We sell parts for small model helicopters and park flyers online, under our own brand.
We need a micro digital RC servo to move a swashplate or a control surface.

1. Volume is 60,000 a year. We aim for a factory cost of about 9 US dollars each.
2. Stall torque is 0.216 N m at 6 V, which is 2.2 kg on a 10 mm arm. That whole pull can act sideways at the top of the output.
3. It turns 60° in 0.10 s or less at 6 V, and travels at least 60° each way from neutral.
4. It holds 0.072 N m for long periods, in air from -20 to 60 °C.
5. The receiver supplies 4.8 to 6.0 V and at most 7.2 W. It commands with pulses of 700 to 2300 µs.
6. The lead is at least 200 mm long and ends in the usual three-way servo plug, 2.54 mm pitch, for 0.64 mm square pins.
7. It drops into a 23.8 x 12.4 mm cut-out and is screwed down through two 2.5 mm holes, 28.9 mm apart. The output axis lies on their line, 9.05 mm from one hole. We have 20 mm below the plate's top face and 12.5 mm above it, without the arm.
8. It takes the arms we stock: 21-tooth spline, 4.95 mm over the tips, 3.3 mm high, with a 2 mm tapping screw.
9. It weighs no more than 15 g with its lead.
10. Stripped gears and burnt motors are our main returns. It must survive a two-second stall at 6 V, and being driven to the end of its travel.
11. It ships in a padded envelope. It must survive a 1 m drop and a 10 N tug on the lead.
12. Our returns desk must be able to open it with a screwdriver and see the gears.
13. The body shows our orange, and the type name can be read from above once fitted.

The designer's answer:

**A ratio of 155 in a 12 mm body**

The cut-out settles the plan size. I make the body 22.8 x 12.0 mm, which leaves 0.5 mm at each end and 0.2 mm at each side. Everything that turns has to fit between walls about 1 mm thick.

The supply allows 7.2 W, or 1.2 A at 6 V. A small brushed motor that draws this gives 2.2 mN m stalled and 18,500 rpm free. The output needs 0.216 N m, so with about 65% left after the gears the ratio must be near 0.216 / (0.0022 x 0.65) = 151. At 155:1, 60° in 0.09 s asks the motor for 17,200 rpm, below its free speed.

Three stages would need 5.4:1 each. From an 8-tooth pinion of module 0.3 that means a 43-tooth wheel, 12.9 mm across its pitch circle, which is wider than the cut-out. Module 0.2 would fit, but its teeth are a third thinner just where the force is greatest. I take four stages: 10:40 at module 0.2, then 8:32, 9:30 and 10:29 at module 0.3. The product is 154.7.

A new shaft for every stage would cost pins and reamed seats. Instead the gears zigzag between two axes 6 mm apart, and tooth shifts bring the last two stages to that distance. One axis is the output, the other a 1 mm steel pin. The motor stands 5 mm beyond the pin. A potentiometer sits under the output and reads it directly.

Motor and potentiometer stand side by side, with the pin's seat between them. A round 10 mm motor on its axis at x = 5.6 would reach 10.6, and the room ends at 10.4. I buy a can with flats 8 mm apart. A coreless motor would respond faster, but the price aim decides for an iron core.

**Which teeth may be plastic**

At stall the last mesh carries 0.216 N m / 4.09 mm base radius = 53 N. The output gear also has to be spline, bearing journal, stop and potentiometer drive. In brass its roughly 290 mm³ would weigh 2.5 g instead of 0.5 g, bring the servo to about 15.7 g, and take several machining operations. Moulded in PPA-GF50 it is one piece. I give its teeth 3.45 mm of face and estimate 64 MPa at their roots, or 122 MPa with the notch effect, still to be tested. In PA6-GF30, which breaks at about 115 MPa once damp, they would be the weakest link, and if they strip in flight, the helicopter can hit someone. PPA-GF50 breaks at about 250 MPa and loses little of that in damp air. Its wear on the bronze pinion has to be tested and, as it is stiffer and more brittle, so do its press fits and the thread of the arm's screw.

The other gears follow force and speed:

- The motor pinion is brass, cut from drawn pinion wire and pressed on the shaft.
- The first gear turns at 4,300 rpm under little force, so it is moulded acetal.
- The second wheel is brass. Its pinion and the whole third gear are hard-drawn phosphor bronze, because small metal teeth meet there under high pressure.

The wheels and pinions of the second and third gears are turned and hobbed. Each pinion's teeth are turned down at one end into a spline, and its wheel slides on and is bonded. A press fit could close the reamed bore. Where plastic meets metal, I thin the metal tooth and leave the thickness to the plastic one.

**Holding the output straight**

A 10 mm arm at stall pulls 21.6 N sideways, 5.25 mm above the bearing's middle. A plain bore in the cover would be cheaper, but it would wear under that load, and customers feel the wear as play. A second ball bearing under the wheel would add 2 mm of height and its own cost. I use one 5 x 8 x 2 mm bearing in the top cover. The potentiometer's 1.5 mm hardened shaft carries the gear's lower end, in a reamed bore of the gear deck.

With tooth force and arm pull at their worst together, that bore takes about 34 N. Over 3.2 mm to the gear, on a section modulus of 0.33 mm³, the shaft sees 330 MPa. Hardened stainless steel, which yields above 1,000 MPa, stands that.

The gear deck is a 0.8 mm moulded plate that holds pin, potentiometer and motor. Its three seats are reamed in one jig, so the jig sets the centre distances and mould shrinkage doesn't. The cover's pin seat is likewise reamed from the bearing's seat.

The controller uses 75° each way. At 110° a lug on the output wheel meets a stop in the cover, before the potentiometer's 270° track ends. The force is 0.216 N m / 4.95 mm = 44 N on an overlap 0.3 mm deep, or about 45 MPa. The blow of a motor arriving at speed comes on top and isn't worked out yet.

**Getting the heat out**

Holding 0.072 N m takes about 0.72 mN m from the motor, or 0.39 A. With 5 Ω of winding that makes 0.39² x 5 = 0.76 W inside a closed box, or 0.88 W with the winding at 60 °C. A moulded middle case would be cheapest, but aluminium conducts heat several hundred times better. Milling the room from solid would be slow. I cut the case from an extrusion whose section already has the motor's cradle and four screw ports, so only the ends need milling. Heat-conducting adhesive fills the 0.1 mm beside the motor. The case is anodised orange.

Both covers are moulded in PA6-GF30. The top one carries the mounting tabs, 1.6 mm thick, and an orange label on its flat roof.

**Board, lead and assembly**

The control board lies flat under motor and potentiometer, which are soldered straight into it, so there are no wires between them to break. It carries a controller, a 3.3 V regulator and a transistor bridge. The lead is three cores of 26 AWG, soldered to the board. It is bonded in a rubber grommet whose flange catches behind the wall, so a tug stops there before it reaches the solder.

Pin, potentiometer and motor go into the deck, and this chassis drops into the middle case. The first three gears are stacked. The output gear, with its bearing on, is pressed onto the potentiometer's shaft while the shaft's tail stands on an anvil. The board comes from below and is soldered, then the grommet and both covers go on. Four 1.2 x 18 mm screws from below draw everything together, and the label comes last.

For service, the same four screws free the top cover and show the gears. The output gear pulls off, but its crush ribs fit tightly only once, so it should then be replaced. The motor is bonded to both deck and middle case, and soldered to the board, so a burnt motor means a new servo.

**Against the brief**

1. Cost: not costed, and still to be priced at 60,000 a year. The iron-cored motor, single ball bearing, moulded output gear and extruded case serve it.
2. Torque: 2.2 mN m x 154.7 x 0.65 = 0.221 N m, or 0.217 N m with the cap in point 5. To be tested, since it rests on the gears' efficiency and leaves out the volts lost in lead, transistors and current sensor. 0.216 N m needs 1.172 A, so with the winding at 20 °C these may add only 6 / 1.172 - 5 = 0.12 Ω, and the lead takes half. Beyond that, motor or ratio must change. Side pull: to be tested, with 330 MPa calculated in the shaft.
3. Speed: 0.09 s calculated at steady speed, to be tested. The time lost in the run-up, not yet calculated, must fit in the other 0.01 s. Travel: the stops leave 110° each way, and the 75° in use are to be tested with the firmware.
4. Lasting load and heat: to be tested, once the winding's temperature is calculated.
5. Supply: missed on paper. The stalled motor alone is rated at 7.2 W at 6 V, and the logic adds about 0.03 W, which is just over the limit. At -20 °C the winding has 16% less resistance, and the motor takes about 8.5 W. The board must gain a current sensor, with which the controller caps the motor at 1.18 A. Even if it reads 1% low, that is 1.18 x 1.01 x 6 + 0.03 = 7.18 W, to be tested. For the torque in point 2 it may read at most 0.6% high. The sensor's resistor and amplifier, and their place on the board, still have to be worked out. Command range: to be tested with the firmware.
6. Lead and plug: met, with about 230 mm outside the case.
7. Fit: met. The servo reaches 17.6 mm below the plate's top face (limit 20) and 11.1 mm above it (limit 12.5). Its 2.5 mm holes are 28.9 mm apart, one 9.05 mm from the output axis. Grommet and lead stand out at one end, so that end goes in first.
8. Arms: met for the spline, with 21 teeth, 4.95 mm over the tips and 3.3 mm high. The screw's hold in its 1.7 mm hole is to be tested.
9. Mass: estimated at 13.7 g of the 15 g, to be confirmed by weighing.
10. Stall and end stops: to be tested. The acetal pinion should bear short stalls, but has no reserve for a long hot one or a crash. Its root stress when hot must be calculated; if too high, the first gear must be metal. The output teeth have about 250 / 122 = 2 times the strength they need when cool, but less when hot, and a crash can still strip them. If crash loads call for it, their face must be wider. If either gear strips in flight, the helicopter can hit someone. A jammed linkage would also leave 7.2 W in the closed box, enough to burn motor and fingers. So the controller must cut the motor's current after two seconds' stall to 0.4 A, a third, which should still hold 0.221 / 3 = 0.074 N m. That is barely above the load in point 4, so it has to be tested too.
11. Drop and tug: to be tested.
12. Opening: met, with four cross-recess screws.
13. Colour: met, by case and label. Name: to be tested once the label's print is drawn.

Two weak spots lie outside the list. I estimate 1.4° of gear backlash at the arm, and nothing seals the case against water or dust. Both stay open until you tell me whether they will do; if not, the gears need closer fits and the case needs seals.

**Stalls that outlast gear and motor**

The model that follows still has a board without the current sensor, and the firmware with the 1.18 A cap and the two-second cut is yet to be written. The servo isn't released until acetal gear, output gear, board and firmware have passed stalls at -20 and 60 °C.

design.py (build123d, millimetres) builds the pieces and their assembly, and ends with product, the parts list, where each made piece names the folder of its shop programs. Its other words: bodies: what moves as one, the first standing still; joins: how the copies of a body hold; joints: a tree, each at 0 in the pose drawn; stops: copies that meet at the end of a range; couples: gears, screws, belts and cables; cables: drawn only; order: each copy with the way it comes from, and how far; show: about six seconds of the product at work; stands: false if it is held, hung or bolted down; mounted: what a wall, door or bench holds; yearly: how many are made in a year; spec: the ratings, loads, sizes and flows of such a product; drives: what moves each axis; tools: tool points with their payload; tolerances: datums, sizes and fits that matter, by piece. Part 1 of 2:

FILE: design.py
"""Micro digital RC servo, 22.8 x 12 x 25.4, 0.216 N m at 6 V: four spur stages, one ball bearing, aluminium middle case."""
from collections import namedtuple
from math import acos, cos, degrees, pi, radians, sin, tan

from build123d import *


# Case: bottom cover, middle case and top cover, drawn together by four long screws
BODY_L, BODY_W, BODY_H = 22.8, 12, 25.4
CORNER_R = 1
BASE_H, CASE_H = 4.2, 11.3  # bottom cover and middle case
COVER_Z = BASE_H + CASE_H
COVER_H = BODY_H - COVER_Z
DRAFT, CORE_DRAFT = 1, 0.5
INSIDE_R = 0.2  # inside corners of the mouldings
ROOM_L, ROOM_W = 20.8, 10.2  # inside of middle case and bottom cover
REBATE_L, REBATE_W, REBATE_R, REBATE_DEPTH = 21.9, 11.1, 1.1, 0.85  # in both ends of the middle case
REBATE_PLAY = 0.15  # off the lip and the deck
SCREW_X, SCREW_Y = 9.9, 4.5
SCREW_D, SCREW_L, SCREW_PITCH, SCREW_THREAD_L = 1.2, 18, 0.25, 5  # thread-forming
SCREW_HEAD_D, SCREW_HEAD_H = 1.9, 0.6
SCREW_CLEAR_D, SCREW_PILOT_D, SCREW_PILOT_DEPTH = 1.4, 1, 5.2
PORT_SLOT = 0.95  # opening of the extruded screw ports
SCREW_PLACES = [(sx * SCREW_X, sy * SCREW_Y) for sx in (-1, 1) for sy in (-1, 1)]

# Gear train from the motor to the output, 155:1
# Thinning gives the backlash, and lets a plastic tooth take thickness from its metal mate; the tips are cut back to leave a land.
Gear = namedtuple("Gear", "module teeth shift thinning tip_d")
PRESSURE_ANGLE = 20
MOTOR_PINION, FIRST_WHEEL = Gear(0.2, 10, 0.35, 0.04, 2.5), Gear(0.2, 40, -0.35, 0, 8.25)
FIRST_PINION, SECOND_WHEEL = Gear(0.3, 8, 0.6, -0.06, 3.36), Gear(0.3, 32, -0.6, 0.1, 9.84)
SECOND_PINION, THIRD_WHEEL = Gear(0.3, 9, 0.5, 0, 3.57), Gear(0.3, 30, 0.05, 0.04, 9.62)
THIRD_PINION, OUTPUT_WHEEL = Gear(0.3, 10, 0.3, 0.1, 3.67), Gear(0.3, 29, 0.4, -0.04, 9.44)
STAGES = [(MOTOR_PINION, FIRST_WHEEL), (FIRST_PINION, SECOND_WHEEL), (SECOND_PINION, THIRD_WHEEL), (THIRD_PINION, OUTPUT_WHEEL)]
FACE = [0.8, 0.8, 1.25, 3.45]  # of the four wheels
RATIO = [wheel.teeth / pinion.teeth for pinion, wheel in STAGES]
CENTRES, MOTOR_CENTRES = 6, 5
OUT_X = -5.4
PIN_X = OUT_X + CENTRES
MOTOR_X = PIN_X + MOTOR_CENTRES
PIN_D, POT_SHAFT_D = 1, 1.5  # the two gear shafts
RUNNING_PLAY, PINION_PLAY = 0.04, 0.03  # in plastic, and in the bronze pinions
LIGHT_PRESS = 0.01  # interference on the steel shafts
RIB_R, RIB_CRUSH, RIB_PLAY = 0.3, 0.04, 0.02  # crush ribs take the play out of a moulded fit
WHEEL_GAP, END_PLAY = 0.15, 0.15
STOP_ANGLE, COMMAND_ANGLE = 110, 75  # each way from mid-travel

# Gear deck
DECK_T = 0.8
DECK_Z = COVER_Z - REBATE_DEPTH
DECK_RIM_H, DECK_RIM_PLAY = 0.9, 0.03
DECK_WALL, DECK_WALL_H = 0.8, 2.6
DECK_NOTCH = 1.7
DECK_GATE_X, DECK_GATE_PAD_D = 9.3, 1.8  # a pad inside the rim takes the gate, in the empty room beyond the motor pinion
PIP_X, PIP_Y, PIP_D = 8.4, 5, 0.7  # four crush pips, on which the top cover clamps the deck
SEAT_PLAY = 0.1  # bond line beside motor and potentiometer
NOSE_PLAY, NOSE_LEAD_IN, SHAFT_LEAD_IN = 0.02, 0.15, 0.3
PIN_BOSS_D, SHAFT_BOSS_D = 2.8, 3.2
KEY_WALL_X = OUT_X - 2  # where the walls beside the potentiometer begin
PIN_L, PIN_DEPTH = 10, 0.8  # depth below the deck's underside
PIN_PILOT_D, PIN_PILOT_DEPTH, PIN_LEAD_IN = 0.9, 0.8, 0.15  # the pilot goes on beyond each of the pin's reamed seats
BOARD_POST_X, BOARD_POST_Y, BOARD_POST_L, BOARD_POST_W = -5.3, 4.25, 3.8, 1.15  # two posts carry the board's lead end
BOARD_PILOT_X, BOARD_PILOT_D = -6.15, 0.9  # their pilots find the board before the legs and terminals do
BOARD_PILOT_TIP_D, BOARD_PILOT_TIP_L = 0.4, 0.7

# Levels of the four wheels above the floor
FIRST_Z = DECK_Z + DECK_T + WHEEL_GAP
SECOND_Z = FIRST_Z + FACE[0] + WHEEL_GAP
THIRD_Z = SECOND_Z + FACE[1] + WHEEL_GAP
OUTPUT_Z = THIRD_Z + FACE[2] + WHEEL_GAP
SEAT_D, SEAT_BOND, SPLINE_CLEAR = 3, 0.02, 0.08  # a pinion's teeth, turned down, are the spline on which its wheel is bonded
SEAT_MOUTH_D = SEAT_D + 0.2  # the wheel's countersink clears the corner at the shoulder
COLLAR_D, COLLAR_H = 2.2, WHEEL_GAP  # plain thrust face under that spline
THIRD_COLLAR_D, THIRD_COLLAR_H = 1.8, 0.25  # the second wheel's tips pass beside this one, and its spline ends inside the wheel
THIRD_SEAT_L = FACE[2] + WHEEL_GAP - THIRD_COLLAR_H
MOTOR_PINION_FACE = 1.4
OUTPUT_GATE_R, GATE_WELL_D, GATE_WELL_DEPTH = 3.2, 1.2, 0.3  # three wells under the output wheel hide its gates

# Output gear, heights from its underside
BEARING_BORE, BEARING_D, BEARING_W = 5, 8, 2  # MR85
INNER_RING_D, OUTER_RING_BORE = 5.8, 7.1
SHOULDER_H = 0.1
BEARING_Z = OUTPUT_Z + FACE[3] + SHOULDER_H
SPLINE_TEETH, SPLINE_D, SPLINE_ROOT_D, SPLINE_LAND = 21, 4.95, 4.2, 0.14
SPLINE_H = 3.3  # above the boss
SPLINE_FACE_D, SPLINE_LEAD_IN, SPLINE_PHASE = 4.1, 0.35, 2
ARM_HOLE_D, ARM_HOLE_MOUTH, ARM_HOLE_DEPTH = 1.7, 2.1, 4.5  # for the arm's 2 mm tapping screw
LUG_R, LUG_TEETH = 5.1, 3  # stop lug: it fills three tooth gaps that never mesh, and stands out beyond the tips
LUG_HALF_ANGLE = 180 * LUG_TEETH / OUTPUT_WHEEL.teeth
CORING_R, CORING_W, CORING_DEPTH = 2.3, 1, 1.6  # ring groove in the underside
SOCKET_DEPTH = 4.4  # the socket's floor stands on the potentiometer's shaft and sets the gear's height
SOCKET_CRUSH = 0.05  # of each of the socket's three ribs

# Top cover, heights from its rim
TAB_SPAN, TAB_R, TAB_HOLE_D, TAB_HOLE_PITCH = 32.8, 0.5, 2.5, 28.9  # for a cut-out of 23.8 x 12.4
TAB_Z, TAB_T, ROOF_H, LOBE_H, LEDGE_H = 2.1, 1.6, 6.4, 8, 8.8
ROOF_T = 0.95
ROOF_END_R = 1
BOSS_R, PIN_LOBE_R, LOBE_R, LEDGE_R = 5.9, 1.3, 2.5, 6.3
BOSS_BLEND_R, EDGE_R, FOOT_R = 0.3, 0.25, 0.15
RING_D, RING_DEPTH, SHAFT_HOLE_D = 7.4, 0.1, 5.2
GATE_X, GATE_DIMPLE_D, GATE_PIP_D, GATE_DEPTH = OUT_X + 5.1, 1.9, 1.4, 0.15
LABEL_X, LABEL_L, LABEL_W, LABEL_T = 6.9, 6.5, 9.5, 0.15
LABEL_SMALL_R, LABEL_LARGE_R, LABEL_PLAY = 0.4, 1.3, 0.1
GEAR_ROOM_R, LUG_ROOM_R, PINION_ROOM_R = 5.15, 5.25, 1.95
STOP_R, STOP_T, STOP_LEAD_IN = 4.8, 1, 0.3  # two stops stand beside the output wheel's teeth
BEARING_PLAY, BEARING_FLOAT, BEARING_LEAD_IN = 0.02, 0.1, 0.2
BEARING_RELIEF_D, BEARING_RELIEF_H = 6.4, 0.1  # clears the inner ring
CEILING_H = BEARING_Z + BEARING_FLOAT - COVER_Z
PIN_SEAT_D, PIN_SEAT_DEPTH = PIN_D + 0.01, 1.4
DRILL_POINT = 0.25  # at the end of that seat's pilot
SECOND_PINION_FACE = OUTPUT_Z - END_PLAY - SECOND_Z - FACE[1]
THIRD_PINION_FACE = COVER_Z + CEILING_H - END_PLAY - THIRD_Z - FACE[2]

# Bottom cover
FLOOR_T, BASE_EDGE_R, LIP_H = 0.8, 0.4, 0.7
POST_R, HEAD_NOTCH_R, HEAD_NOTCH_H = 1.75, 1.05, 0.75
REST_L, REST_W, REST_PITCH = 1, 0.8, 9  # four rests under the board's edges

# Motor: iron-cored, three poles, flat-sided can, heights from its front face
MOTOR_D, MOTOR_FLATS, MOTOR_L, MOTOR_CAP_L = 10, 8, 12, 1.2
MOTOR_NOSE_D, MOTOR_NOSE_H = 3, 0.8
MOTOR_SHAFT_D, MOTOR_SHAFT_OUT = 1, 2.3
ARMATURE_D, ARMATURE_L, WINDING_L, AIR_GAP = 6.6, 6, 8, 0.15
TERMINAL_Y, TERMINAL_W, TERMINAL_T, TERMINAL_HOLE_D = 3.3, 0.8, 0.25, 1.2
TAIL = 0.4  # of terminals and legs under the board; both are pointed

# Potentiometer, heights from its front face
POT_D, POT_FLATS, POT_H = 8.4, 7, 3.4
POT_SHAFT_FLAT, POT_FLAT_L = 1.2, 1.5  # thickness left at the flat, and its length
POT_WALL, POT_ROOM_D, POT_TRACK_R = 0.7, 5.8, 2.2
POT_HUB_D, POT_FLOAT = 3, 0.2  # the rotor's hub stands on the housing's floor, and keeps thrust off the wiper
COLLECTOR_D, COLLECTOR_T = 2.6, 0.15
POT_LEG_D, POT_LEG_HOLE_D, POT_LEG_PITCH, POT_LEG_Y = 0.4, 0.8, 1.5, -3.1
POT_LEGS = [(OUT_X + k * POT_LEG_PITCH, POT_LEG_Y) for k in (-1, 0, 1)]

# Control board and its insulator
BOARD_X0, BOARD_X1, BOARD_W, BOARD_T, BOARD_CORNER = -9.4, 9.4, 9.2, 0.8, 2.3
BOARD_NOTCH_W = 1  # for the deck's pilots
INSULATOR_L, INSULATOR_W, INSULATOR_R, INSULATOR_T = 7, 4.6, 1, 0.1
BOARD_Z = DECK_Z - MOTOR_L - INSULATOR_T - BOARD_T
REST_Z = BOARD_Z - 0.15
LEAD_PAD_X, LEAD_PAD_PITCH = -7.5, 1.3

# Lead, grommet and plug
WIRE_D = 1.1  # 26 AWG, three cores side by side
LEAD_Z = BOARD_Z + BOARD_T + WIRE_D / 2
GROMMET_W, GROMMET_H, GROMMET_NECK_L = 4.4, 2 * (BASE_H - LEAD_Z), 0.9
LEAD_GRIP = 0.15  # the grommet's slot is so much smaller than the lead all round, and is bonded on it
GROMMET_FLANGE, GROMMET_FLANGE_T = 0.8, 1  # catches behind the wall at both sides and below
GROMMET_COLLAR, GROMMET_SLEEVE_L = 0.35, 0.8
LEAD_Y, COIL_X, COIL_R, COIL_TURNS = 0.4, -45.5, 10.8, 2.5
PLUG_X = -28
PLUG_L, PLUG_W, PLUG_H, PLUG_PITCH, PLUG_KEY = 14, 7.9, 2.6, 2.54, 0.7  # JR servo plug, for 0.64 square pins
CONTACT_L, CONTACT_W, CONTACT_BACK, HEADER_PIN = 11, 1.6, 2, 0.64

ON_FACE = (Align.CENTER, Align.CENTER, Align.MIN)
UNDER_FACE = (Align.CENTER, Align.CENTER, Align.MAX)


def polar(radius, angle):
    return radius * cos(radians(angle)), radius * sin(radians(angle))


def root_radius(gear):
    return gear.module * (gear.teeth / 2 + gear.shift - 1.25)


def gear_outline(gear):
    """Involute teeth with round roots, one tooth on +x."""
    pitch_r, pressure = gear.module * gear.teeth / 2, radians(PRESSURE_ANGLE)
    base_r, tip_r, root_r = pitch_r * cos(pressure), gear.tip_d / 2, root_radius(gear)
    foot_r = max(base_r, root_r + 0.25 * gear.module)
    thickness = gear.module * (pi / 2 + 2 * gear.shift * tan(pressure)) - gear.thinning

    def flank(radius, side, middle=0):
        roll = acos(base_r / radius)
        half = thickness / (2 * pitch_r) + tan(pressure) - pressure - tan(roll) + roll
        return polar(radius, middle + side * degrees(half))

    radii, step = [foot_r + (tip_r - foot_r) * share for share in (0, 0.15, 0.35, 0.65, 1)], 360 / gear.teeth
    with BuildLine() as tooth:
        for side in (-1, 1):
            ThreePointArc(*(flank(r, side) for r in radii[:3]))
            ThreePointArc(*(flank(r, side) for r in radii[2:]))
        ThreePointArc(flank(tip_r, -1), (tip_r, 0), flank(tip_r, 1))
        ThreePointArc(flank(foot_r, 1), polar(root_r, step / 2), flank(foot_r, -1, step))
    with BuildSketch() as outline:
        make_face([Rot(Z=k * step) * edge for k in range(gear.teeth) for edge in tooth.edges()])
    return outline.sketch


def meshed(stage, wheel_angle, toward):
    """The angle of a pinion that lies in direction toward from its wheel."""
    teeth = STAGES[stage][0].teeth
    return (toward + 180 + 180 / teeth - (wheel_angle - toward) * RATIO[stage]) % (360 / teeth)


def sector(inner_r, outer_r, middle, half_angle):
    """Part of a ring."""
    with BuildSketch() as outline:
        with BuildLine():
            inner = CenterArc((0, 0), inner_r, middle - half_angle, 2 * half_angle)
            outer = CenterArc((0, 0), outer_r, middle - half_angle, 2 * half_angle)
            Line(inner @ 0, outer @ 0)
            Line(inner @ 1, outer @ 1)
        make_face()
    return outline.sketch


def crush_rib(height):
    """An upright rib whose top tapers as its lead-in."""
    with BuildPart() as rib:
        Cylinder(RIB_R, height, align=ON_FACE)
        chamfer(rib.edges().group_by(Axis.Z)[-1], RIB_R, RIB_R / 2, reference=rib.faces().filter_by(GeomType.CYLINDER)[0])
    return rib.part


def gear_room_outline(inset=0):
    """The mouth of the top cover, a little wider where the stop lug passes."""
    with BuildSketch() as outline:
        SlotCenterToCenter(-2 * OUT_X, 2 * (GEAR_ROOM_R - inset))
        with Locations((OUT_X, 0)):
            Circle(LUG_ROOM_R - inset)
    return outline.sketch


def label_outline(margin=0):
    with BuildSketch() as outline:
        Rectangle(LABEL_L + 2 * margin, LABEL_W + 2 * margin)
        fillet(outline.vertices().group_by(Axis.X)[-1], LABEL_LARGE_R + margin)
        fillet(outline.vertices().group_by(Axis.X)[0], LABEL_SMALL_R + margin)
    return outline.sketch


def make_top_cover():
    stop_z = OUTPUT_Z + WHEEL_GAP - COVER_Z
    foot_r = PIN_LOBE_R - (LOBE_H - ROOF_H) * tan(radians(DRAFT)) + FOOT_R
    with BuildPart() as cover:
        # skirt, mounting tabs and gear house
        with BuildSketch():
            RectangleRounded(BODY_L, BODY_W, CORNER_R)
        extrude(amount=TAB_Z)
        with BuildSketch(Plane.XY.offset(TAB_Z)):
            RectangleRounded(TAB_SPAN, BODY_W, TAB_R)
        extrude(amount=TAB_T, taper=DRAFT)
        with BuildSketch(Plane.XY.offset(TAB_Z)) as house:
            Rectangle(BODY_L, BODY_W)
            fillet(house.vertices().group_by(Axis.X)[0], CORNER_R)
        extrude(amount=ROOF_H - TAB_Z, taper=DRAFT)
        fillet(cover.edges().group_by(Axis.Z)[-1].sort_by(Axis.X)[-1], ROOF_END_R)
        # lobe over the last pinion, and the ledge that joins it to the boss
        with BuildSketch(Plane.XY.offset(ROOF_H)):
            with Locations((PIN_X, 0)):
                Circle(LOBE_R)
        extrude(amount=LOBE_H - ROOF_H, taper=DRAFT)
        fillet(cover.edges().group_by(Axis.Z)[-1], EDGE_R)
        fillet(cover.edges().filter_by(GeomType.CIRCLE).filter_by_position(Axis.Z, ROOF_H - 0.01, ROOF_H + 0.01).sort_by(SortBy.LENGTH)[-1], FOOT_R)
        # blend at the foot of the pin's lobe
        with BuildSketch(Plane.XZ):
            with Locations((PIN_X, LOBE_H)):
                Rectangle(foot_r, FOOT_R, align=Align.MIN)
            with Locations((PIN_X + foot_r, LOBE_H + FOOT_R)):
                Circle(FOOT_R + 0.01, mode=Mode.SUBTRACT)
        revolve(axis=Axis((PIN_X, 0, 0), (0, 0, 1)))
        with BuildSketch(Plane.XY.offset(ROOF_H)):
            with Locations((PIN_X, 0)):
                Circle(LOBE_R - EDGE_R / 2)
            with Locations((OUT_X, 0)):
                Circle(LEDGE_R, mode=Mode.INTERSECT)
        extrude(amount=LEDGE_H - ROOF_H, taper=DRAFT)
        fillet(cover.edges().group_by(Axis.Z)[-1], EDGE_R / 2)
        # boss over the output gear, with the lobe that seats the pin
        with BuildSketch(Plane.XY.offset(ROOF_H)) as boss:
            with Locations((OUT_X, 0)):
                Circle(BOSS_R)
            with Locations((PIN_X, 0)):
                Circle(PIN_LOBE_R)
            fillet([v for v in boss.vertices() if abs(v.Y) > PIN_LOBE_R / 2], BOSS_BLEND_R)
        extrude(amount=COVER_H - ROOF_H, taper=DRAFT)
        fillet(cover.edges().group_by(Axis.Z)[-1], EDGE_R)
        with Locations((OUT_X, 0, COVER_H)):
            Cone((RING_D - RING_DEPTH) / 2, (RING_D + RING_DEPTH) / 2, RING_DEPTH, align=UNDER_FACE, mode=Mode.SUBTRACT)
            Hole(SHAFT_HOLE_D / 2)
        # gate dimple, label recess and mounting holes
        with BuildSketch(Plane.XZ):
            Polygon((GATE_X + GATE_PIP_D / 2, COVER_H + 0.05), (GATE_X + GATE_PIP_D / 2 + 0.03, COVER_H - GATE_DEPTH),
                    (GATE_X + GATE_DIMPLE_D / 2 - 0.03, COVER_H - GATE_DEPTH), (GATE_X + GATE_DIMPLE_D / 2, COVER_H + 0.05), align=None)
        revolve(axis=Axis((GATE_X, 0, 0), (0, 0, 1)), mode=Mode.SUBTRACT)
        extrude(Pos(LABEL_X, 0, ROOF_H) * label_outline(LABEL_PLAY), amount=-LABEL_T, mode=Mode.SUBTRACT)
        with GridLocations(TAB_HOLE_PITCH, 0, 2, 1):
            Hole(TAB_HOLE_D / 2)
        # gear room; its mouth locates on the deck's rim
        with BuildSketch():
            SlotCenterToCenter(-2 * OUT_X, 2 * GEAR_ROOM_R)
        room = extrude(amount=ROOF_H - ROOF_T, taper=CORE_DRAFT, mode=Mode.PRIVATE)
        add(room.fillet(INSIDE_R, room.edges().group_by(Axis.Z)[-1]), mode=Mode.SUBTRACT)
        with BuildSketch():
            with Locations((OUT_X, 0)):
                Circle(LUG_ROOM_R)
        extrude(amount=CEILING_H, taper=CORE_DRAFT, mode=Mode.SUBTRACT)
        # a wall hangs down beside the output wheel; the last pinion's room parts it into the two stops
        stops = sector(STOP_R, STOP_R + STOP_T, 0, 180 - STOP_ANGLE - LUG_HALF_ANGLE)
        extrude(Pos(OUT_X, 0, stop_z) * stops, amount=CEILING_H - stop_z, dir=(0, 0, 1))
        with Locations((OUT_X, 0, stop_z)):
            Cone(STOP_R + STOP_LEAD_IN / 2, STOP_R - STOP_LEAD_IN / 2, 2 * STOP_LEAD_IN, align=ON_FACE, mode=Mode.SUBTRACT)
        with Locations((PIN_X, 0, CEILING_H)):
            Cone(PINION_ROOM_R + CEILING_H * tan(radians(CORE_DRAFT)), PINION_ROOM_R, CEILING_H, align=UNDER_FACE, mode=Mode.SUBTRACT)
        # seats of bearing and pin, pilot holes of the case screws
        with Locations(Plane((OUT_X, 0, CEILING_H), z_dir=(0, 0, -1))):
            CounterSinkHole((BEARING_D + BEARING_PLAY) / 2, BEARING_D / 2 + BEARING_LEAD_IN, BEARING_W, 90)
            Hole(BEARING_RELIEF_D / 2, BEARING_W + BEARING_RELIEF_H)
        with Locations(Plane((PIN_X, 0, CEILING_H), z_dir=(0, 0, -1))):
            CounterSinkHole(PIN_SEAT_D / 2, PIN_SEAT_D / 2 + PIN_LEAD_IN, PIN_SEAT_DEPTH, 90)
            Hole(PIN_PILOT_D / 2, PIN_SEAT_DEPTH + PIN_PILOT_DEPTH - DRILL_POINT)
        with Locations((PIN_X, 0, CEILING_H + PIN_SEAT_DEPTH + PIN_PILOT_DEPTH)):
            Cone(PIN_PILOT_D / 2, 0, DRILL_POINT, align=UNDER_FACE, mode=Mode.SUBTRACT)
        with Locations(*(Plane((x, y, 0), z_dir=(0, 0, -1)) for x, y in SCREW_PLACES)):
            CounterSinkHole(SCREW_PILOT_D / 2, SCREW_CLEAR_D / 2, SCREW_PILOT_DEPTH, 60)
    return cover.part


def make_label():
    with BuildPart() as label:
        extrude(label_outline(), amount=LABEL_T)
    return label.part


def room_outline():
    """The inside of the case, with round ends that cradle the motor."""
    with BuildSketch() as room:
        SlotCenterToCenter(2 * MOTOR_X, ROOM_W)
        Rectangle(ROOM_L, BODY_W, mode=Mode.INTERSECT)
    return room.sketch


def case_section():
    """The extrusion, with four open screw ports."""
    with BuildSketch() as room:
        add(room_outline())
        for x, y in SCREW_PLACES:
            inward = Vector(MOTOR_X * x / SCREW_X - x, -y)
            with Locations(Plane((x, y), x_dir=inward, z_dir=(0, 0, 1)).location):
                Circle(SCREW_CLEAR_D / 2)
                Rectangle(2 * SCREW_CLEAR_D, PORT_SLOT, align=(Align.MIN, Align.CENTER))
    with BuildSketch() as section:
        RectangleRounded(BODY_L, BODY_W, CORNER_R)
        add(room.sketch, mode=Mode.SUBTRACT)
    return section.sketch


def make_middle_case():
    with BuildPart() as case:
        extrude(case_section(), amount=CASE_H, dir=(0, 0, 1))
        with BuildSketch(Plane.XY, Plane.XY.offset(CASE_H - REBATE_DEPTH)):
            RectangleRounded(REBATE_L, REBATE_W, REBATE_R)
        extrude(amount=REBATE_DEPTH, mode=Mode.SUBTRACT)
    return case.part


def grommet_notch():
    """Its sides lean by 3 degrees, so that it wedges the grommet."""
    with BuildPart() as notch:
        with BuildSketch(Plane((-BODY_L / 2, 0, BASE_H - GROMMET_H))):
            Rectangle(BODY_L - ROOM_L + 0.4, GROMMET_W - 0.25)
        extrude(amount=GROMMET_H + LIP_H, taper=-3)
    return notch.part


def make_bottom_cover():
    with BuildPart() as cover:
        with BuildSketch(Plane.XY.offset(BASE_H)):
            RectangleRounded(BODY_L, BODY_W, CORNER_R)
        extrude(amount=-BASE_H, taper=CORE_DRAFT)
        fillet(cover.edges().group_by(Axis.Z)[0], BASE_EDGE_R)
        # lip for the middle case's rebate
        with BuildSketch(Plane.XY.offset(BASE_H)):
            RectangleRounded(REBATE_L - REBATE_PLAY, REBATE_W - REBATE_PLAY, REBATE_R)
        extrude(amount=LIP_H)
        chamfer(cover.edges().group_by(Axis.Z)[-1], 0.1)
        # room for motor and board; under the board it keeps clear of the screw heads
        extrude(Pos(0, 0, REST_Z) * room_outline(), amount=BASE_H + LIP_H - REST_Z, taper=-CORE_DRAFT, mode=Mode.SUBTRACT)
        with BuildSketch(Plane.XY.offset(FLOOR_T)):
            add(room_outline())
            with Locations(*SCREW_PLACES):
                Circle(POST_R, mode=Mode.SUBTRACT)
        well = extrude(amount=REST_Z - FLOOR_T, mode=Mode.PRIVATE)
        add(well.fillet(INSIDE_R, well.edges().group_by(Axis.Z)[0]), mode=Mode.SUBTRACT)
        with Locations((0, 0, FLOOR_T)):
            with GridLocations(REST_PITCH, ROOM_W - REST_W + 0.2, 2, 2):
                Box(REST_L, REST_W + 0.2, REST_Z - FLOOR_T, align=ON_FACE)
        # screw holes, with corner notches for the heads
        with BuildSketch():
            for x, y in SCREW_PLACES:
                with Locations((x + 2 * x / SCREW_X - HEAD_NOTCH_R * x / SCREW_X, y + 2 * y / SCREW_Y - HEAD_NOTCH_R * y / SCREW_Y)):
                    RectangleRounded(4, 4, HEAD_NOTCH_R)
        extrude(amount=HEAD_NOTCH_H, mode=Mode.SUBTRACT)
        with Locations(*((x, y, HEAD_NOTCH_H) for x, y in SCREW_PLACES)):
            Cone(SCREW_CLEAR_D / 2 - 0.04, SCREW_CLEAR_D / 2, BASE_H + LIP_H - HEAD_NOTCH_H, align=ON_FACE, mode=Mode.SUBTRACT)
        # notch for the grommet's neck, pocket for its flange
        add(grommet_notch(), mode=Mode.SUBTRACT)
        with BuildSketch(Plane((GROMMET_NECK_L - BODY_L / 2, 0, LEAD_Z - GROMMET_H / 2 - GROMMET_FLANGE - 0.05))):
            Rectangle(2 * GROMMET_FLANGE_T, GROMMET_W + 2 * GROMMET_FLANGE + 0.1, align=(Align.MIN, Align.CENTER))
        extrude(amount=BASE_H, taper=-CORE_DRAFT, mode=Mode.SUBTRACT)
    return cover.part


def make_gear_deck():
    motor_wall = MOTOR_X - MOTOR_FLATS / 2 - SEAT_PLAY
    key_w = POT_FLATS + 2 * SEAT_PLAY
    post_h = DECK_Z - BOARD_Z - BOARD_T
    with BuildPart() as deck:
        with BuildSketch():
            Rectangle(REBATE_L - REBATE_PLAY, REBATE_W - REBATE_PLAY)
            with GridLocations(REBATE_L, REBATE_W, 2, 2):
                RectangleRounded(2 * DECK_NOTCH + 0.1, 2 * DECK_NOTCH + 0.1, SCREW_CLEAR_D / 2, mode=Mode.SUBTRACT)
        extrude(amount=DECK_T)
        # rim that locates the top cover, with the gate's pad, and the thrust faces of the first and the second gear
        extrude(Pos(0, 0, DECK_T) * gear_room_outline(DECK_RIM_PLAY), amount=DECK_RIM_H)
        chamfer(deck.edges().group_by(Axis.Z)[-1], 0.3)
        with BuildSketch(Plane.XY.offset(DECK_T)):
            SlotCenterToCenter(-2 * OUT_X, 2 * (GEAR_ROOM_R - DECK_RIM_PLAY - DECK_WALL))
            with Locations((DECK_GATE_X, 0)):
                Circle(DECK_GATE_PAD_D / 2, mode=Mode.SUBTRACT)
        tray = extrude(amount=DECK_RIM_H, mode=Mode.PRIVATE)
        add(tray.fillet(INSIDE_R, tray.edges().group_by(Axis.Z)[0]), mode=Mode.SUBTRACT)
        with Locations((PIN_X, 0, DECK_T)):
            Cylinder(PIN_BOSS_D / 2, WHEEL_GAP, align=ON_FACE)
        with Locations((OUT_X, 0, DECK_T)):
            Cylinder(SHAFT_BOSS_D / 2, SECOND_Z - COLLAR_H - DECK_Z - DECK_T, align=ON_FACE)
        # ribs take out the rim's play, and the screws clamp the deck on its pips
        for x, room_r, start in ((OUT_X, LUG_ROOM_R, 100), (-OUT_X, GEAR_ROOM_R, -80)):
            with Locations((x, 0, DECK_T)):
                with PolarLocations(room_r + RIB_CRUSH - RIB_R, 3, start, 160, endpoint=True):
                    add(crush_rib(DECK_RIM_H - 0.2))
        with Locations((0, 0, DECK_T)):
            with GridLocations(2 * PIP_X, 2 * PIP_Y, 2, 2):
                Cone(PIP_D / 2, PIP_D / 3, REBATE_DEPTH + RIB_CRUSH - DECK_T, align=ON_FACE)
        # walls that key the potentiometer's and the motor's flats, and the pin's boss
        with BuildSketch():
            with Locations((KEY_WALL_X, 0)):
                Rectangle(motor_wall - KEY_WALL_X, key_w + 2 * DECK_WALL, align=(Align.MIN, Align.CENTER))
                Rectangle(motor_wall - KEY_WALL_X - DECK_WALL, key_w, align=(Align.MIN, Align.CENTER), mode=Mode.SUBTRACT)
            with Locations((PIN_X, 0)):
                Circle(PIN_BOSS_D / 2)
            with Locations((motor_wall, 0)):
                Rectangle(MOTOR_FLATS, MOTOR_D, align=(Align.MIN, Align.CENTER), mode=Mode.SUBTRACT)
        extrude(amount=-DECK_WALL_H)
        chamfer([e for e in deck.edges().group_by(Axis.Z)[0] if abs(abs(e.center().Y) - key_w / 2) < 0.01], 0.3)
        # the board's posts, with their pointed pilots
        with BuildSketch():
            with Locations((BOARD_POST_X, -BOARD_POST_Y), (BOARD_POST_X, BOARD_POST_Y)):
                SlotOverall(BOARD_POST_L, BOARD_POST_W)
        extrude(amount=-post_h, taper=CORE_DRAFT)
        with Locations((BOARD_PILOT_X, -BOARD_POST_Y, -post_h), (BOARD_PILOT_X, BOARD_POST_Y, -post_h)):
            Cylinder(BOARD_PILOT_D / 2, BOARD_T, align=UNDER_FACE)
            with Locations((0, 0, -BOARD_T)):
                Cone(BOARD_PILOT_TIP_D / 2, BOARD_PILOT_D / 2, BOARD_PILOT_TIP_L, align=UNDER_FACE)
        # seats of the three shafts
        with Locations(Plane((MOTOR_X, 0, 0), z_dir=(0, 0, -1))):
            CounterSinkHole((MOTOR_NOSE_D + NOSE_PLAY) / 2, MOTOR_NOSE_D / 2 + NOSE_LEAD_IN, DECK_T, 90)
        with Locations(Plane((OUT_X, 0, 0), z_dir=(0, 0, -1))):
            CounterSinkHole((POT_SHAFT_D + RUNNING_PLAY) / 2, POT_SHAFT_D / 2 + SHAFT_LEAD_IN, SECOND_Z - DECK_Z, 90)
        with Locations((PIN_X, 0, DECK_T + WHEEL_GAP)):
            CounterSinkHole((PIN_D - LIGHT_PRESS) / 2, PIN_D / 2 + PIN_LEAD_IN, DECK_T + WHEEL_GAP + PIN_DEPTH, 60)
            Hole(PIN_PILOT_D / 2, DECK_T + WHEEL_GAP + PIN_DEPTH + PIN_PILOT_DEPTH)
    return deck.part


def make_first_gear():
    height = SECOND_Z + FACE[1] - FIRST_Z
    with BuildPart() as gear:
        extrude(gear_outline(FIRST_WHEEL), amount=FACE[0], dir=(0, 0, 1))
        extrude(gear_outline(FIRST_PINION), amount=height, dir=(0, 0, 1))
        with Locations(Plane.XY.reverse()):
            CounterSinkHole((PIN_D + RUNNING_PLAY) / 2, PIN_D / 2 + 0.2, height, 60)
    return gear.part


def spline_bore(pinion):
    """The least diameter of the hole in a pinion's wheel."""
    return round(2 * (root_radius(pinion) + SPLINE_CLEAR), 1)


def spline_hole(pinion):
    """Takes the pinion's turned-down teeth, with room for the retaining compound."""
    with BuildSketch() as hole:
        add(gear_outline(pinion._replace(thinning=pinion.thinning - SEAT_BOND)))
        Circle((SEAT_D + SEAT_BOND) / 2, mode=Mode.INTERSECT)
        Circle(spline_bore(pinion) / 2)
    return hole.sketch


def splined_wheel(teeth, face, pinion):
    with BuildPart() as wheel:
        extrude(gear_outline(teeth), amount=face, dir=(0, 0, 1))
        extrude(spline_hole(pinion), amount=face, dir=(0, 0, 1), mode=Mode.SUBTRACT)
        with Locations((0, 0, face)):
            CounterSinkHole(spline_bore(pinion) / 2, SEAT_MOUTH_D / 2, face, 90)
    return wheel.part


def make_second_wheel():
    return splined_wheel(SECOND_WHEEL, FACE[1], SECOND_PINION)


def make_third_wheel():
    return splined_wheel(THIRD_WHEEL, FACE[2], THIRD_PINION)


def splined_pinion(teeth, face, seat_l, shaft_d, collar_d, collar_h):
    """z = 0 is the shoulder on which its wheel seats. The wheel slides on, so the reamed bore keeps its size."""
    with BuildPart() as pinion:
        extrude(gear_outline(teeth), amount=face, dir=(0, 0, 1))
        with BuildSketch():
            add(gear_outline(teeth))
            Circle(SEAT_D / 2, mode=Mode.INTERSECT)
        extrude(amount=seat_l, dir=(0, 0, -1))
        with Locations((0, 0, -seat_l)):
            Cylinder(collar_d / 2, collar_h, align=UNDER_FACE)
        Hole((shaft_d + PINION_PLAY) / 2)
    return pinion.part


def make_second_pinion():
    return splined_pinion(SECOND_PINION, SECOND_PINION_FACE, FACE[1], POT_SHAFT_D, COLLAR_D, COLLAR_H)


def make_third_pinion():
    return splined_pinion(THIRD_PINION, THIRD_PINION_FACE, THIRD_SEAT_L, PIN_D, THIRD_COLLAR_D, THIRD_COLLAR_H)


def make_motor_pinion():
    with BuildPart() as pinion:
        extrude(gear_outline(MOTOR_PINION), amount=MOTOR_PINION_FACE, dir=(0, 0, 1))
        Hole((MOTOR_SHAFT_D - LIGHT_PRESS) / 2)
    return pinion.part


def flatted_shaft(diameter, thickness):
    """The section of the potentiometer's shaft at its flat, which faces +x."""
    with BuildSketch() as outline:
        Circle(diameter / 2)
        with Locations((thickness - diameter / 2, 0)):
            Rectangle(diameter, diameter, align=(Align.MIN, Align.CENTER), mode=Mode.SUBTRACT)
    return outline.sketch


def make_output_gear():
    journal_z, boss_z = BEARING_Z - OUTPUT_Z, BODY_H - OUTPUT_Z
    top, step = boss_z + SPLINE_H, 360 / SPLINE_TEETH
    land = degrees(SPLINE_LAND / SPLINE_D)
    journal_r, socket_d = BEARING_BORE / 2 - RIB_PLAY, POT_SHAFT_D - LIGHT_PRESS
    with BuildPart() as gear:
        # spline, with its lead-in
        with BuildSketch(Plane.XY.offset(boss_z - RING_DEPTH)):
            corners = ((SPLINE_D, -land), (SPLINE_D, land), (SPLINE_ROOT_D, step / 2 - land), (SPLINE_ROOT_D, step / 2 + land))
            Polygon(*(polar(d / 2, SPLINE_PHASE + k * step + a) for k in range(SPLINE_TEETH) for d, a in corners), align=None)
        extrude(amount=SPLINE_H + RING_DEPTH)
        with BuildSketch(Plane.XZ):
            Polygon((SPLINE_FACE_D / 2, top), (journal_r, top - SPLINE_LEAD_IN), (journal_r, top), align=None)
        revolve(axis=Axis.Z, mode=Mode.SUBTRACT)
        # shoulder and ribbed journal for the ball bearing
        with BuildSketch(Plane.XZ):
            Polygon((0, FACE[3]), (INNER_RING_D / 2, FACE[3]), (INNER_RING_D / 2, journal_z), (journal_r, journal_z),
                    (journal_r, boss_z - RING_DEPTH), (0, boss_z - RING_DEPTH), align=None)
        revolve(axis=Axis.Z)
        with Locations((0, 0, journal_z)):
            with PolarLocations(BEARING_BORE / 2 + RIB_CRUSH - RIB_R, 9):
                add(crush_rib(BEARING_W + RIB_R / 2))
        # wheel and stop lug
        extrude(gear_outline(OUTPUT_WHEEL), amount=FACE[3], dir=(0, 0, 1))
        extrude(sector(OUTPUT_GATE_R, LUG_R, 180, LUG_HALF_ANGLE), amount=FACE[3], dir=(0, 0, 1))
        with BuildSketch():
            Circle(CORING_R + CORING_W / 2)
            Circle(CORING_R - CORING_W / 2, mode=Mode.SUBTRACT)
        extrude(amount=CORING_DEPTH, taper=2 * DRAFT, mode=Mode.SUBTRACT)
        fillet(gear.edges().filter_by(GeomType.CIRCLE).filter_by_position(Axis.Z, CORING_DEPTH - 0.01, CORING_DEPTH + 0.01), 0.4)
        with PolarLocations(OUTPUT_GATE_R, 3):
            Cone(GATE_WELL_D / 2, GATE_WELL_D / 2 - 0.1, GATE_WELL_DEPTH, align=ON_FACE, mode=Mode.SUBTRACT)
        # socket for the potentiometer's shaft: its whole wall bears the side loads, and two ribs on the flat, with one across from them, keep the feedback free of play
        Cylinder(socket_d / 2, SOCKET_DEPTH - POT_FLAT_L + END_PLAY, align=ON_FACE, mode=Mode.SUBTRACT)
        with BuildSketch():
            add(flatted_shaft(socket_d, POT_SHAFT_FLAT))
            with Locations((POT_SHAFT_FLAT - POT_SHAFT_D / 2 + RIB_R - SOCKET_CRUSH, 0)):
                with GridLocations(0, POT_SHAFT_D / 2, 1, 2):
                    Circle(RIB_R, mode=Mode.SUBTRACT)
            with Locations((SOCKET_CRUSH - RIB_R - POT_SHAFT_D / 2, 0)):
                Circle(RIB_R, mode=Mode.SUBTRACT)
        extrude(amount=SOCKET_DEPTH, mode=Mode.SUBTRACT)
        Cone(POT_SHAFT_D / 2 + 0.15, POT_SHAFT_D / 2 - 0.05, 0.3, align=ON_FACE, mode=Mode.SUBTRACT)
        # hole for the arm's screw
        with Locations((0, 0, top)):
            Cone(ARM_HOLE_D / 2 - 0.05, ARM_HOLE_D / 2, ARM_HOLE_DEPTH, align=UNDER_FACE, mode=Mode.SUBTRACT)
            Cone(ARM_HOLE_D / 2 - 0.05, ARM_HOLE_MOUTH / 2, 0.7, align=UNDER_FACE, mode=Mode.SUBTRACT)
        fillet(gear.edges().group_by(Axis.Z)[-1].sort_by(SortBy.RADIUS)[0], EDGE_R)
    return gear.part


def make_bearing_inner_ring():
    with BuildPart() as ring:
        Cylinder(INNER_RING_D / 2, BEARING_W, align=ON_FACE)
        Hole(BEARING_BORE / 2)
        chamfer([e for e in ring.edges().filter_by(GeomType.CIRCLE) if e.radius < INNER_RING_D / 2 - 0.1], 0.08)
    return ring.part


def make_bearing_outer_ring():
    with BuildPart() as ring:
        Cylinder(BEARING_D / 2, BEARING_W, align=ON_FACE)
        chamfer(ring.edges().filter_by(GeomType.CIRCLE), 0.08)
        Hole(OUTER_RING_BORE / 2)
        with Locations((0, 0, BEARING_W / 2)):
            Cylinder(OUTER_RING_BORE / 2, BEARING_W - 0.3)
        Hole(INNER_RING_D / 2 + 0.02)
    return ring.part


def make_gear_pin():
    with BuildPart() as pin:
        Cylinder(PIN_D / 2, PIN_L, align=ON_FACE)
        chamfer(pin.edges().filter_by(GeomType.CIRCLE), 0.15, 0.08, reference=pin.faces().filter_by(GeomType.CYLINDER)[0])
    return pin.part


def flat_sided(diameter, flats, across=Axis.X):
    with BuildSketch() as outline:
        Circle(diameter / 2)
        Rectangle(*((flats, diameter + 1) if across == Axis.X else (diameter + 1, flats)), mode=Mode.INTERSECT)
    return outline.sketch


def make_motor_can():
    """Drawn can with its two magnets and the front bush."""
    with BuildPart() as can:
        extrude(flat_sided(MOTOR_D, MOTOR_FLATS), amount=MOTOR_CAP_L - MOTOR_L)
        fillet(can.edges().group_by(Axis.Z)[-1], 0.4)
        Cylinder(MOTOR_NOSE_D / 2, MOTOR_NOSE_H, align=ON_FACE)
        chamfer(can.edges().group_by(Axis.Z)[-1], 0.1)
        with Locations((0, 0, -0.6)):
            Cylinder(ARMATURE_D / 2 + AIR_GAP, MOTOR_L, align=UNDER_FACE, mode=Mode.SUBTRACT)
        Hole(MOTOR_SHAFT_D / 2 + 0.02)
    return can.part


def make_motor_end_cap():
    """Brush carrier with the rear bush."""
    with BuildPart() as cap:
        extrude(flat_sided(MOTOR_D - 0.2, MOTOR_FLATS - 0.2), amount=MOTOR_CAP_L)
        with Locations((0, 0, MOTOR_CAP_L)):
            Hole(MOTOR_SHAFT_D / 2 + 0.02, MOTOR_CAP_L - 0.3)
    return cap.part


def make_motor_terminals():
    with BuildPart() as terminals:
        with GridLocations(0, 2 * TERMINAL_Y, 1, 2):
            Box(TERMINAL_W, TERMINAL_T, INSULATOR_T + BOARD_T + TAIL, align=UNDER_FACE)
        chamfer(terminals.edges().filter_by(Axis.Y).group_by(Axis.Z)[0], 0.3)
    return terminals.part


def make_motor_rotor():
    """Shaft, three wound poles and the commutator."""
    middle = -0.7 - WINDING_L / 2
    with BuildPart() as rotor:
        with Locations((0, 0, MOTOR_SHAFT_OUT)):
            Cylinder(MOTOR_SHAFT_D / 2, MOTOR_SHAFT_OUT + MOTOR_L - 0.35, align=UNDER_FACE)
        chamfer(rotor.edges().filter_by(GeomType.CIRCLE), 0.15)
        with Locations((0, 0, middle)):
            Cylinder(ARMATURE_D / 2, ARMATURE_L)
            with PolarLocations(ARMATURE_D / 2, 3, 60):
                Box(ARMATURE_D / 2, 0.8, ARMATURE_L, mode=Mode.SUBTRACT)
            with PolarLocations(ARMATURE_D / 4 - 0.1, 3):
                Box(ARMATURE_D / 3, ARMATURE_D / 3, WINDING_L)
        with Locations((0, 0, middle - WINDING_L / 2)):
            Cylinder(1, 2, align=UNDER_FACE)
    return rotor.part


def make_pot_body():
    """Housing, with the carbon track on its floor."""
    with BuildPart() as body:
        extrude(flat_sided(POT_D, POT_FLATS, Axis.Y), amount=-POT_H)
        chamfer(body.edges().group_by(Axis.Z)[-1], 0.2)
        with Locations((0, 0, -POT_H / 2)):
            Cylinder(POT_ROOM_D / 2, POT_H - 2 * POT_WALL, mode=Mode.SUBTRACT)
        Hole(POT_SHAFT_D / 2 + 0.02)
    return body.part


def make_pot_shaft():
    """Flatted shaft, with the rotor, its thrust hub and its wiper. The tail takes the anvil while the output gear is pressed on."""
    flat_z = OUTPUT_Z - DECK_Z + SOCKET_DEPTH - POT_FLAT_L
    with BuildPart() as shaft:
        with Locations((0, 0, flat_z)):
            Cylinder(POT_SHAFT_D / 2, flat_z + POT_H + 2 * COLLECTOR_T, align=UNDER_FACE)
        with Locations((0, 0, -POT_WALL - POT_FLOAT)):
            Cylinder(POT_ROOM_D / 2 - 0.2, POT_WALL, align=UNDER_FACE)
            Cylinder(POT_HUB_D / 2, POT_H - 2 * POT_WALL - POT_FLOAT, align=UNDER_FACE)
        with Locations((0, POT_TRACK_R, POT_WALL - POT_H)):
            Box(0.3, 0.7, POT_H - 3 * POT_WALL, align=ON_FACE)
        extrude(Pos(0, 0, flat_z) * flatted_shaft(POT_SHAFT_D, POT_SHAFT_FLAT), amount=POT_FLAT_L)
        chamfer(shaft.edges().group_by(Axis.Z)[-1], 0.15)
    return shaft.part


def make_pot_legs():
    """The outer legs are the track's ends; the middle one is the collector, which rubs on the shaft."""
    with BuildPart() as legs:
        with BuildSketch():
            Rectangle(2 * POT_LEG_D, -POT_LEG_Y, align=(Align.CENTER, Align.MIN))
            Circle(POT_LEG_D)
            with Locations((0, -POT_LEG_Y)):
                Circle(COLLECTOR_D / 2)
                Circle(POT_SHAFT_D / 2, mode=Mode.SUBTRACT)
        extrude(amount=-COLLECTOR_T)
        with GridLocations(POT_LEG_PITCH, 0, 3, 1):
            Cylinder(POT_LEG_D / 2, DECK_Z - POT_H - BOARD_Z + TAIL, align=UNDER_FACE)
        chamfer(legs.edges().group_by(Axis.Z)[0], 0.15)
    return legs.part


BOARD_OUTLINE = [(BOARD_X0, BOARD_CORNER - BOARD_W / 2), (BOARD_X0 + BOARD_CORNER, -BOARD_W / 2),
                 (BOARD_X1 - BOARD_CORNER, -BOARD_W / 2), (BOARD_X1, BOARD_CORNER - BOARD_W / 2),
                 (BOARD_X1, BOARD_W / 2 - BOARD_CORNER), (BOARD_X1 - BOARD_CORNER, BOARD_W / 2),
                 (BOARD_X0 + BOARD_CORNER, BOARD_W / 2), (BOARD_X0, BOARD_W / 2 - BOARD_CORNER)]
TERMINALS = [(MOTOR_X, side * TERMINAL_Y) for side in (-1, 1)]


def make_control_board():
    with BuildPart() as board:
        with BuildSketch():
            Polygon(*BOARD_OUTLINE, align=None)
            with Locations((BOARD_PILOT_X, -BOARD_W / 2), (BOARD_PILOT_X, BOARD_W / 2)):
                SlotCenterToCenter(BOARD_W - 2 * BOARD_POST_Y, BOARD_NOTCH_W, 90, mode=Mode.SUBTRACT)
        extrude(amount=BOARD_T)
        with Locations(*TERMINALS):
            Hole(TERMINAL_HOLE_D / 2)
        with Locations(*POT_LEGS):
            Hole(POT_LEG_HOLE_D / 2)
    return board.part


def make_insulator():
    with BuildPart() as film:
        with BuildSketch():
            RectangleRounded(INSULATOR_L, INSULATOR_W, INSULATOR_R)
        extrude(amount=INSULATOR_T)
    return film.part


def lead_slot():
    with BuildSketch() as slot:
        SlotOverall(3 * WIRE_D - 2 * LEAD_GRIP, WIRE_D - 2 * LEAD_GRIP)
    return slot.sketch


def make_grommet():
    """Along z, which points out of the case; z = 0 is the case's outside, and x is the lead's width."""
    with BuildPart() as grommet:
        Box(GROMMET_W, GROMMET_H, GROMMET_NECK_L, align=UNDER_FACE)
        with BuildSketch(Plane.XY.offset(-GROMMET_NECK_L)):
            RectangleRounded(GROMMET_W + 2 * GROMMET_FLANGE, GROMMET_H + 2 * GROMMET_FLANGE, 0.5)
        extrude(amount=-GROMMET_FLANGE_T)
        with BuildSketch():
            RectangleRounded(GROMMET_W + 2 * GROMMET_COLLAR, GROMMET_H + 2 * GROMMET_COLLAR, 0.8)
        extrude(amount=GROMMET_SLEEVE_L, taper=12)
        with BuildSketch():
            add(lead_slot())
        extrude(amount=BODY_L, both=True, mode=Mode.SUBTRACT)
    return grommet.part


def make_case_screw():
    with BuildPart() as screw:
        Cylinder(SCREW_D / 2, SCREW_L, align=UNDER_FACE)
        chamfer(screw.edges().group_by(Axis.Z)[0], 0.2)
        Cylinder(SCREW_HEAD_D / 2, SCREW_HEAD_H, align=ON_FACE)
        fillet(screw.edges().group_by(Axis.Z)[-1], 0.25)
        with BuildSketch(Plane.XY.offset(SCREW_HEAD_H)):
            Rectangle(1.2, 0.3)
            Rectangle(0.3, 1.2)
        extrude(amount=-0.4, mode=Mode.SUBTRACT)
    return screw.part


def make_plug_housing():
    """Along x from the wire end; two bevelled edges key it in the receiver."""
    with BuildPart() as housing:
        Box(PLUG_L, PLUG_W, PLUG_H, align=(Align.MIN, Align.CENTER, Align.CENTER))
        chamfer(housing.edges().filter_by(Axis.X).group_by(Axis.Z)[0], PLUG_KEY)
        with GridLocations(0, PLUG_PITCH, 1, 3):
            Box(CONTACT_BACK + CONTACT_L, CONTACT_W, CONTACT_W, align=(Align.MIN, Align.CENTER, Align.CENTER), mode=Mode.SUBTRACT)
            with Locations((PLUG_L, 0, 0)):
                Box(PLUG_L, 1, 1, mode=Mode.SUBTRACT)
            with Locations((PLUG_L * 0.6, 0, PLUG_H / 2)):
                Box(3, 1.3, PLUG_H / 2, mode=Mode.SUBTRACT)  # latch windows
    return housing.part

def make_plug_contact():
    with BuildPart() as contact:
        Box(CONTACT_L, CONTACT_W, CONTACT_W, align=(Align.MIN, Align.CENTER, Align.CENTER))
        with Locations((CONTACT_L, 0, 0)):
            Box(CONTACT_L, HEADER_PIN, HEADER_PIN, mode=Mode.SUBTRACT)
    return contact.part


def lead_core(side):
    """One core of the flat lead from its pad to its contact: 1 is ground, 0 supply, -1 signal."""
    y, out, floor = side * WIRE_D, [-1, 0, 0], WIRE_D / 2
    way = [([LEAD_PAD_X, side * LEAD_PAD_PITCH, LEAD_Z], out), ([GROMMET_NECK_L + GROMMET_FLANGE_T - BODY_L / 2, y, LEAD_Z], out),
           ([-BODY_L / 2 - GROMMET_SLEEVE_L - 0.2, y, LEAD_Z], out), ([-TAB_SPAN / 2 - 1, LEAD_Y + y, LEAD_Z], out),
           ([PLUG_X - PLUG_W / 2, LEAD_Y + y, LEAD_Z], out), ([COIL_X + COIL_R / 2, LEAD_Y + y, floor], out)]
    for k in range(int(COIL_TURNS * 8) + 1):
        angle = -90 - 45 * k
        dx, dy = polar(COIL_R - y, angle)
        way.append(([COIL_X + dx, LEAD_Y + COIL_R + dy, floor + 1.2 * WIRE_D * k / 8], [*polar(1, angle - 90), 0]))
    way.append(([PLUG_X - COIL_R, LEAD_Y + 2 * COIL_R - y, floor + 1.2 * WIRE_D * COIL_TURNS], [1, 0, 0]))
    way += [([PLUG_X - side * PLUG_PITCH, PLUG_L / 2 - depth, PLUG_H / 2], [0, -1, 0]) for depth in (-1, CONTACT_BACK)]
    return [["case", at, heading] for at, heading in way]


THIRD_ANGLE = meshed(3, 0, 0)
SECOND_ANGLE = meshed(2, THIRD_ANGLE, 180)
FIRST_ANGLE = meshed(1, SECOND_ANGLE, 0)
MOTOR_ANGLE = meshed(0, FIRST_ANGLE, 0)

if __name__ == "__main__":
    screw, contact = make_case_screw(), make_plug_contact()
    assembly = Compound(children=[
        Location((0, 0, BASE_H)) * make_middle_case(),  # Middle case-1
        Location((0, 0, COVER_Z)) * make_top_cover(),  # Top cover-1
        Location((LABEL_X, 0, COVER_Z + ROOF_H - LABEL_T)) * make_label(),  # Label-1
        Location((0, 0, 0)) * make_bottom_cover(),  # Bottom cover-1
        *[Location((x, y, HEAD_NOTCH_H), (180, 0, 0)) * screw for x, y in SCREW_PLACES],  # Case screw
        Location((0, 0, DECK_Z)) * make_gear_deck(),  # Gear deck-1
        Location((PIN_X, 0, DECK_Z - PIN_DEPTH)) * make_gear_pin(),  # Gear pin-1
        Location((MOTOR_X, 0, DECK_Z)) * make_motor_can(),  # Motor can-1
        Location((MOTOR_X, 0, DECK_Z - MOTOR_L)) * make_motor_end_cap(),  # Motor end cap-1
        Location((MOTOR_X, 0, DECK_Z - MOTOR_L)) * make_motor_terminals(),  # Motor terminals-1
        Location((MOTOR_X, 0, DECK_Z)) * make_motor_rotor(),  # Motor rotor-1
        Location((MOTOR_X, 0, DECK_Z + MOTOR_SHAFT_OUT - MOTOR_PINION_FACE), (0, 0, MOTOR_ANGLE)) * make_motor_pinion(),  # Motor pinion-1
        Location((PIN_X, 0, FIRST_Z), (0, 0, FIRST_ANGLE)) * make_first_gear(),  # First gear-1
        Location((OUT_X, 0, SECOND_Z), (0, 0, SECOND_ANGLE)) * make_second_wheel(),  # Second wheel-1
        Location((OUT_X, 0, SECOND_Z + FACE[1]), (0, 0, SECOND_ANGLE)) * make_second_pinion(),  # Second pinion-1
        Location((PIN_X, 0, THIRD_Z), (0, 0, THIRD_ANGLE)) * make_third_wheel(),  # Third wheel-1
        Location((PIN_X, 0, THIRD_Z + FACE[2]), (0, 0, THIRD_ANGLE)) * make_third_pinion(),  # Third pinion-1
        Location((OUT_X, 0, OUTPUT_Z)) * make_output_gear(),  # Output gear-1
        Location((OUT_X, 0, BEARING_Z)) * make_bearing_inner_ring(),  # Bearing inner ring-1
        Location((OUT_X, 0, BEARING_Z)) * make_bearing_outer_ring(),  # Bearing outer ring-1
        Location((OUT_X, 0, DECK_Z)) * make_pot_body(),  # Potentiometer body-1
        Location((OUT_X, 0, DECK_Z)) * make_pot_shaft(),  # Potentiometer shaft-1
        Location((OUT_X, POT_LEG_Y, DECK_Z - POT_H)) * make_pot_legs(),  # Potentiometer legs-1
        Location((0, 0, BOARD_Z)) * make_control_board(),  # Control board-1
        Location((MOTOR_X, 0, BOARD_Z + BOARD_T)) * make_insulator(),  # Insulator-1
        Location(Plane((-BODY_L / 2, 0, LEAD_Z), x_dir=(0, 1, 0), z_dir=(-1, 0, 0))) * make_grommet(),  # Grommet-1
        Location((PLUG_X, PLUG_L / 2, PLUG_H / 2), (0, 0, -90)) * make_plug_housing(),  # Plug housing-1
        *[Location((PLUG_X + k * PLUG_PITCH, PLUG_L / 2 - CONTACT_BACK, PLUG_H / 2), (0, 0, -90)) * contact for k in (-1, 0, 1)],  # Plug contact
    ])

MOTOR = "brushed DC motor 10 x 8 x 12, iron core, 6 V, 18500 rpm, 2.2 mN m and 1.2 A stalled"
POT = "servo potentiometer 5k linear, 270 deg, hardened and flatted 1.5 mm shaft"
BEARING = "ball bearing MR85, 5 x 8 x 2, open, greased"
PLUG = "JR servo plug, 3 ways, 2.54 mm pitch, 3 A, crimped on the lead"
UP, DOWN = [0, 0, 1], [0, 0, -1]
STALL_TORQUE, STALL_AMPS, VOLTS = 0.216, 1.2, 6
ARM_L = 10  # the arm at which the servo is rated; none is fitted
SCREWS = [f"Case screw-{k}" for k in (1, 2, 3, 4)]

product = {
    "name": "Micro digital RC servo",
    "yearly": 60000,
    "pieces": {
        "Top cover": {"folder": "top_cover", "material": "PA6-GF30", "finish": "#38383a plastic"},
        "Label": {"folder": "label", "material": "PET", "finish": "#f9a838 plastic"},
        "Middle case": {"folder": "middle_case", "material": "aluminium 6063-T6", "finish": "orange anodised aluminium"},
        "Bottom cover": {"folder": "bottom_cover", "material": "PA6-GF30", "finish": "#38383a plastic"},
        "Gear deck": {"folder": "gear_deck", "material": "PA6-GF30", "finish": "#38383a plastic"},
        "Motor pinion": {"folder": "motor_pinion", "material": "brass C360", "finish": "brass"},
        "First gear": {"folder": "first_gear", "material": "acetal (POM)", "finish": "white plastic"},
        "Second wheel": {"folder": "second_wheel", "material": "brass C360", "finish": "brass"},
        "Third wheel": {"folder": "third_wheel", "material": "phosphor bronze", "finish": "bronze"},  # hard drawn, like the pinions
        "Second pinion": {"folder": "second_pinion", "material": "phosphor bronze", "finish": "bronze"},
        "Third pinion": {"folder": "third_pinion", "material": "phosphor bronze", "finish": "bronze"},
        "Output gear": {"folder": "output_gear", "material": "PPA-GF50", "finish": "black plastic"},
        "Control board": {"folder": "control_board", "material": "FR4", "finish": "green plastic"},
        "Insulator": {"folder": "insulator", "material": "PET", "finish": "#d8c890 plastic"},
        "Grommet": {"folder": "grommet", "material": "rubber NBR", "finish": "black rubber"},
        "Case screw": {"bought": "thread-forming screw 1.2 x 18, pan head, cross recess", "material": "steel", "finish": "nickel", "grams": 0.17,
                       "threads": [{"male": True, "d": SCREW_D, "pitch": -SCREW_PITCH, "from": [0, 0, SCREW_THREAD_L - SCREW_L], "to": [0, 0, -SCREW_L]}]},
        "Gear pin": {"bought": "dowel pin 1 h6 x 10, hardened and ground", "material": "bearing steel 100Cr6", "finish": "steel", "grams": 0.06},
        "Bearing inner ring": {"bought": BEARING, "material": "bearing steel 100Cr6", "finish": "steel", "grams": 0.09},
        "Bearing outer ring": {"bought": BEARING, "material": "bearing steel 100Cr6", "finish": "steel", "grams": 0.19},
        "Motor can": {"bought": MOTOR, "material": "steel", "finish": "nickel", "grams": 2.3},
        "Motor end cap": {"bought": MOTOR, "material": "PA6-GF30", "finish": "black plastic", "grams": 0.15},
        "Motor terminals": {"bought": MOTOR, "material": "brass", "finish": "brass", "grams": 0.004},
        "Motor rotor": {"bought": MOTOR, "material": "steel", "finish": "copper", "grams": 1.3},
        "Potentiometer body": {"bought": POT, "material": "PBT-GF30", "finish": "#2f7d4a plastic", "grams": 0.35},
        "Potentiometer shaft": {"bought": POT, "material": "stainless steel 420", "finish": "steel", "grams": 0.18},
        "Potentiometer legs": {"bought": POT, "material": "brass", "finish": "tin", "grams": 0.03},
        "Plug housing": {"bought": PLUG, "material": "PA6", "finish": "black plastic", "grams": 0.2},
        "Plug contact": {"bought": PLUG, "material": "phosphor bronze", "finish": "gold", "grams": 0.07},
    },
    "bodies": {
        "case": ["Middle case-1"],
        "output": ["Output gear-1", "Bearing inner ring-1", "Potentiometer shaft-1"],
        "third gear": ["Third wheel-1", "Third pinion-1"],
        "second gear": ["Second wheel-1", "Second pinion-1"],
        "first gear": ["First gear-1"],
        "rotor": ["Motor rotor-1", "Motor pinion-1"],
    },
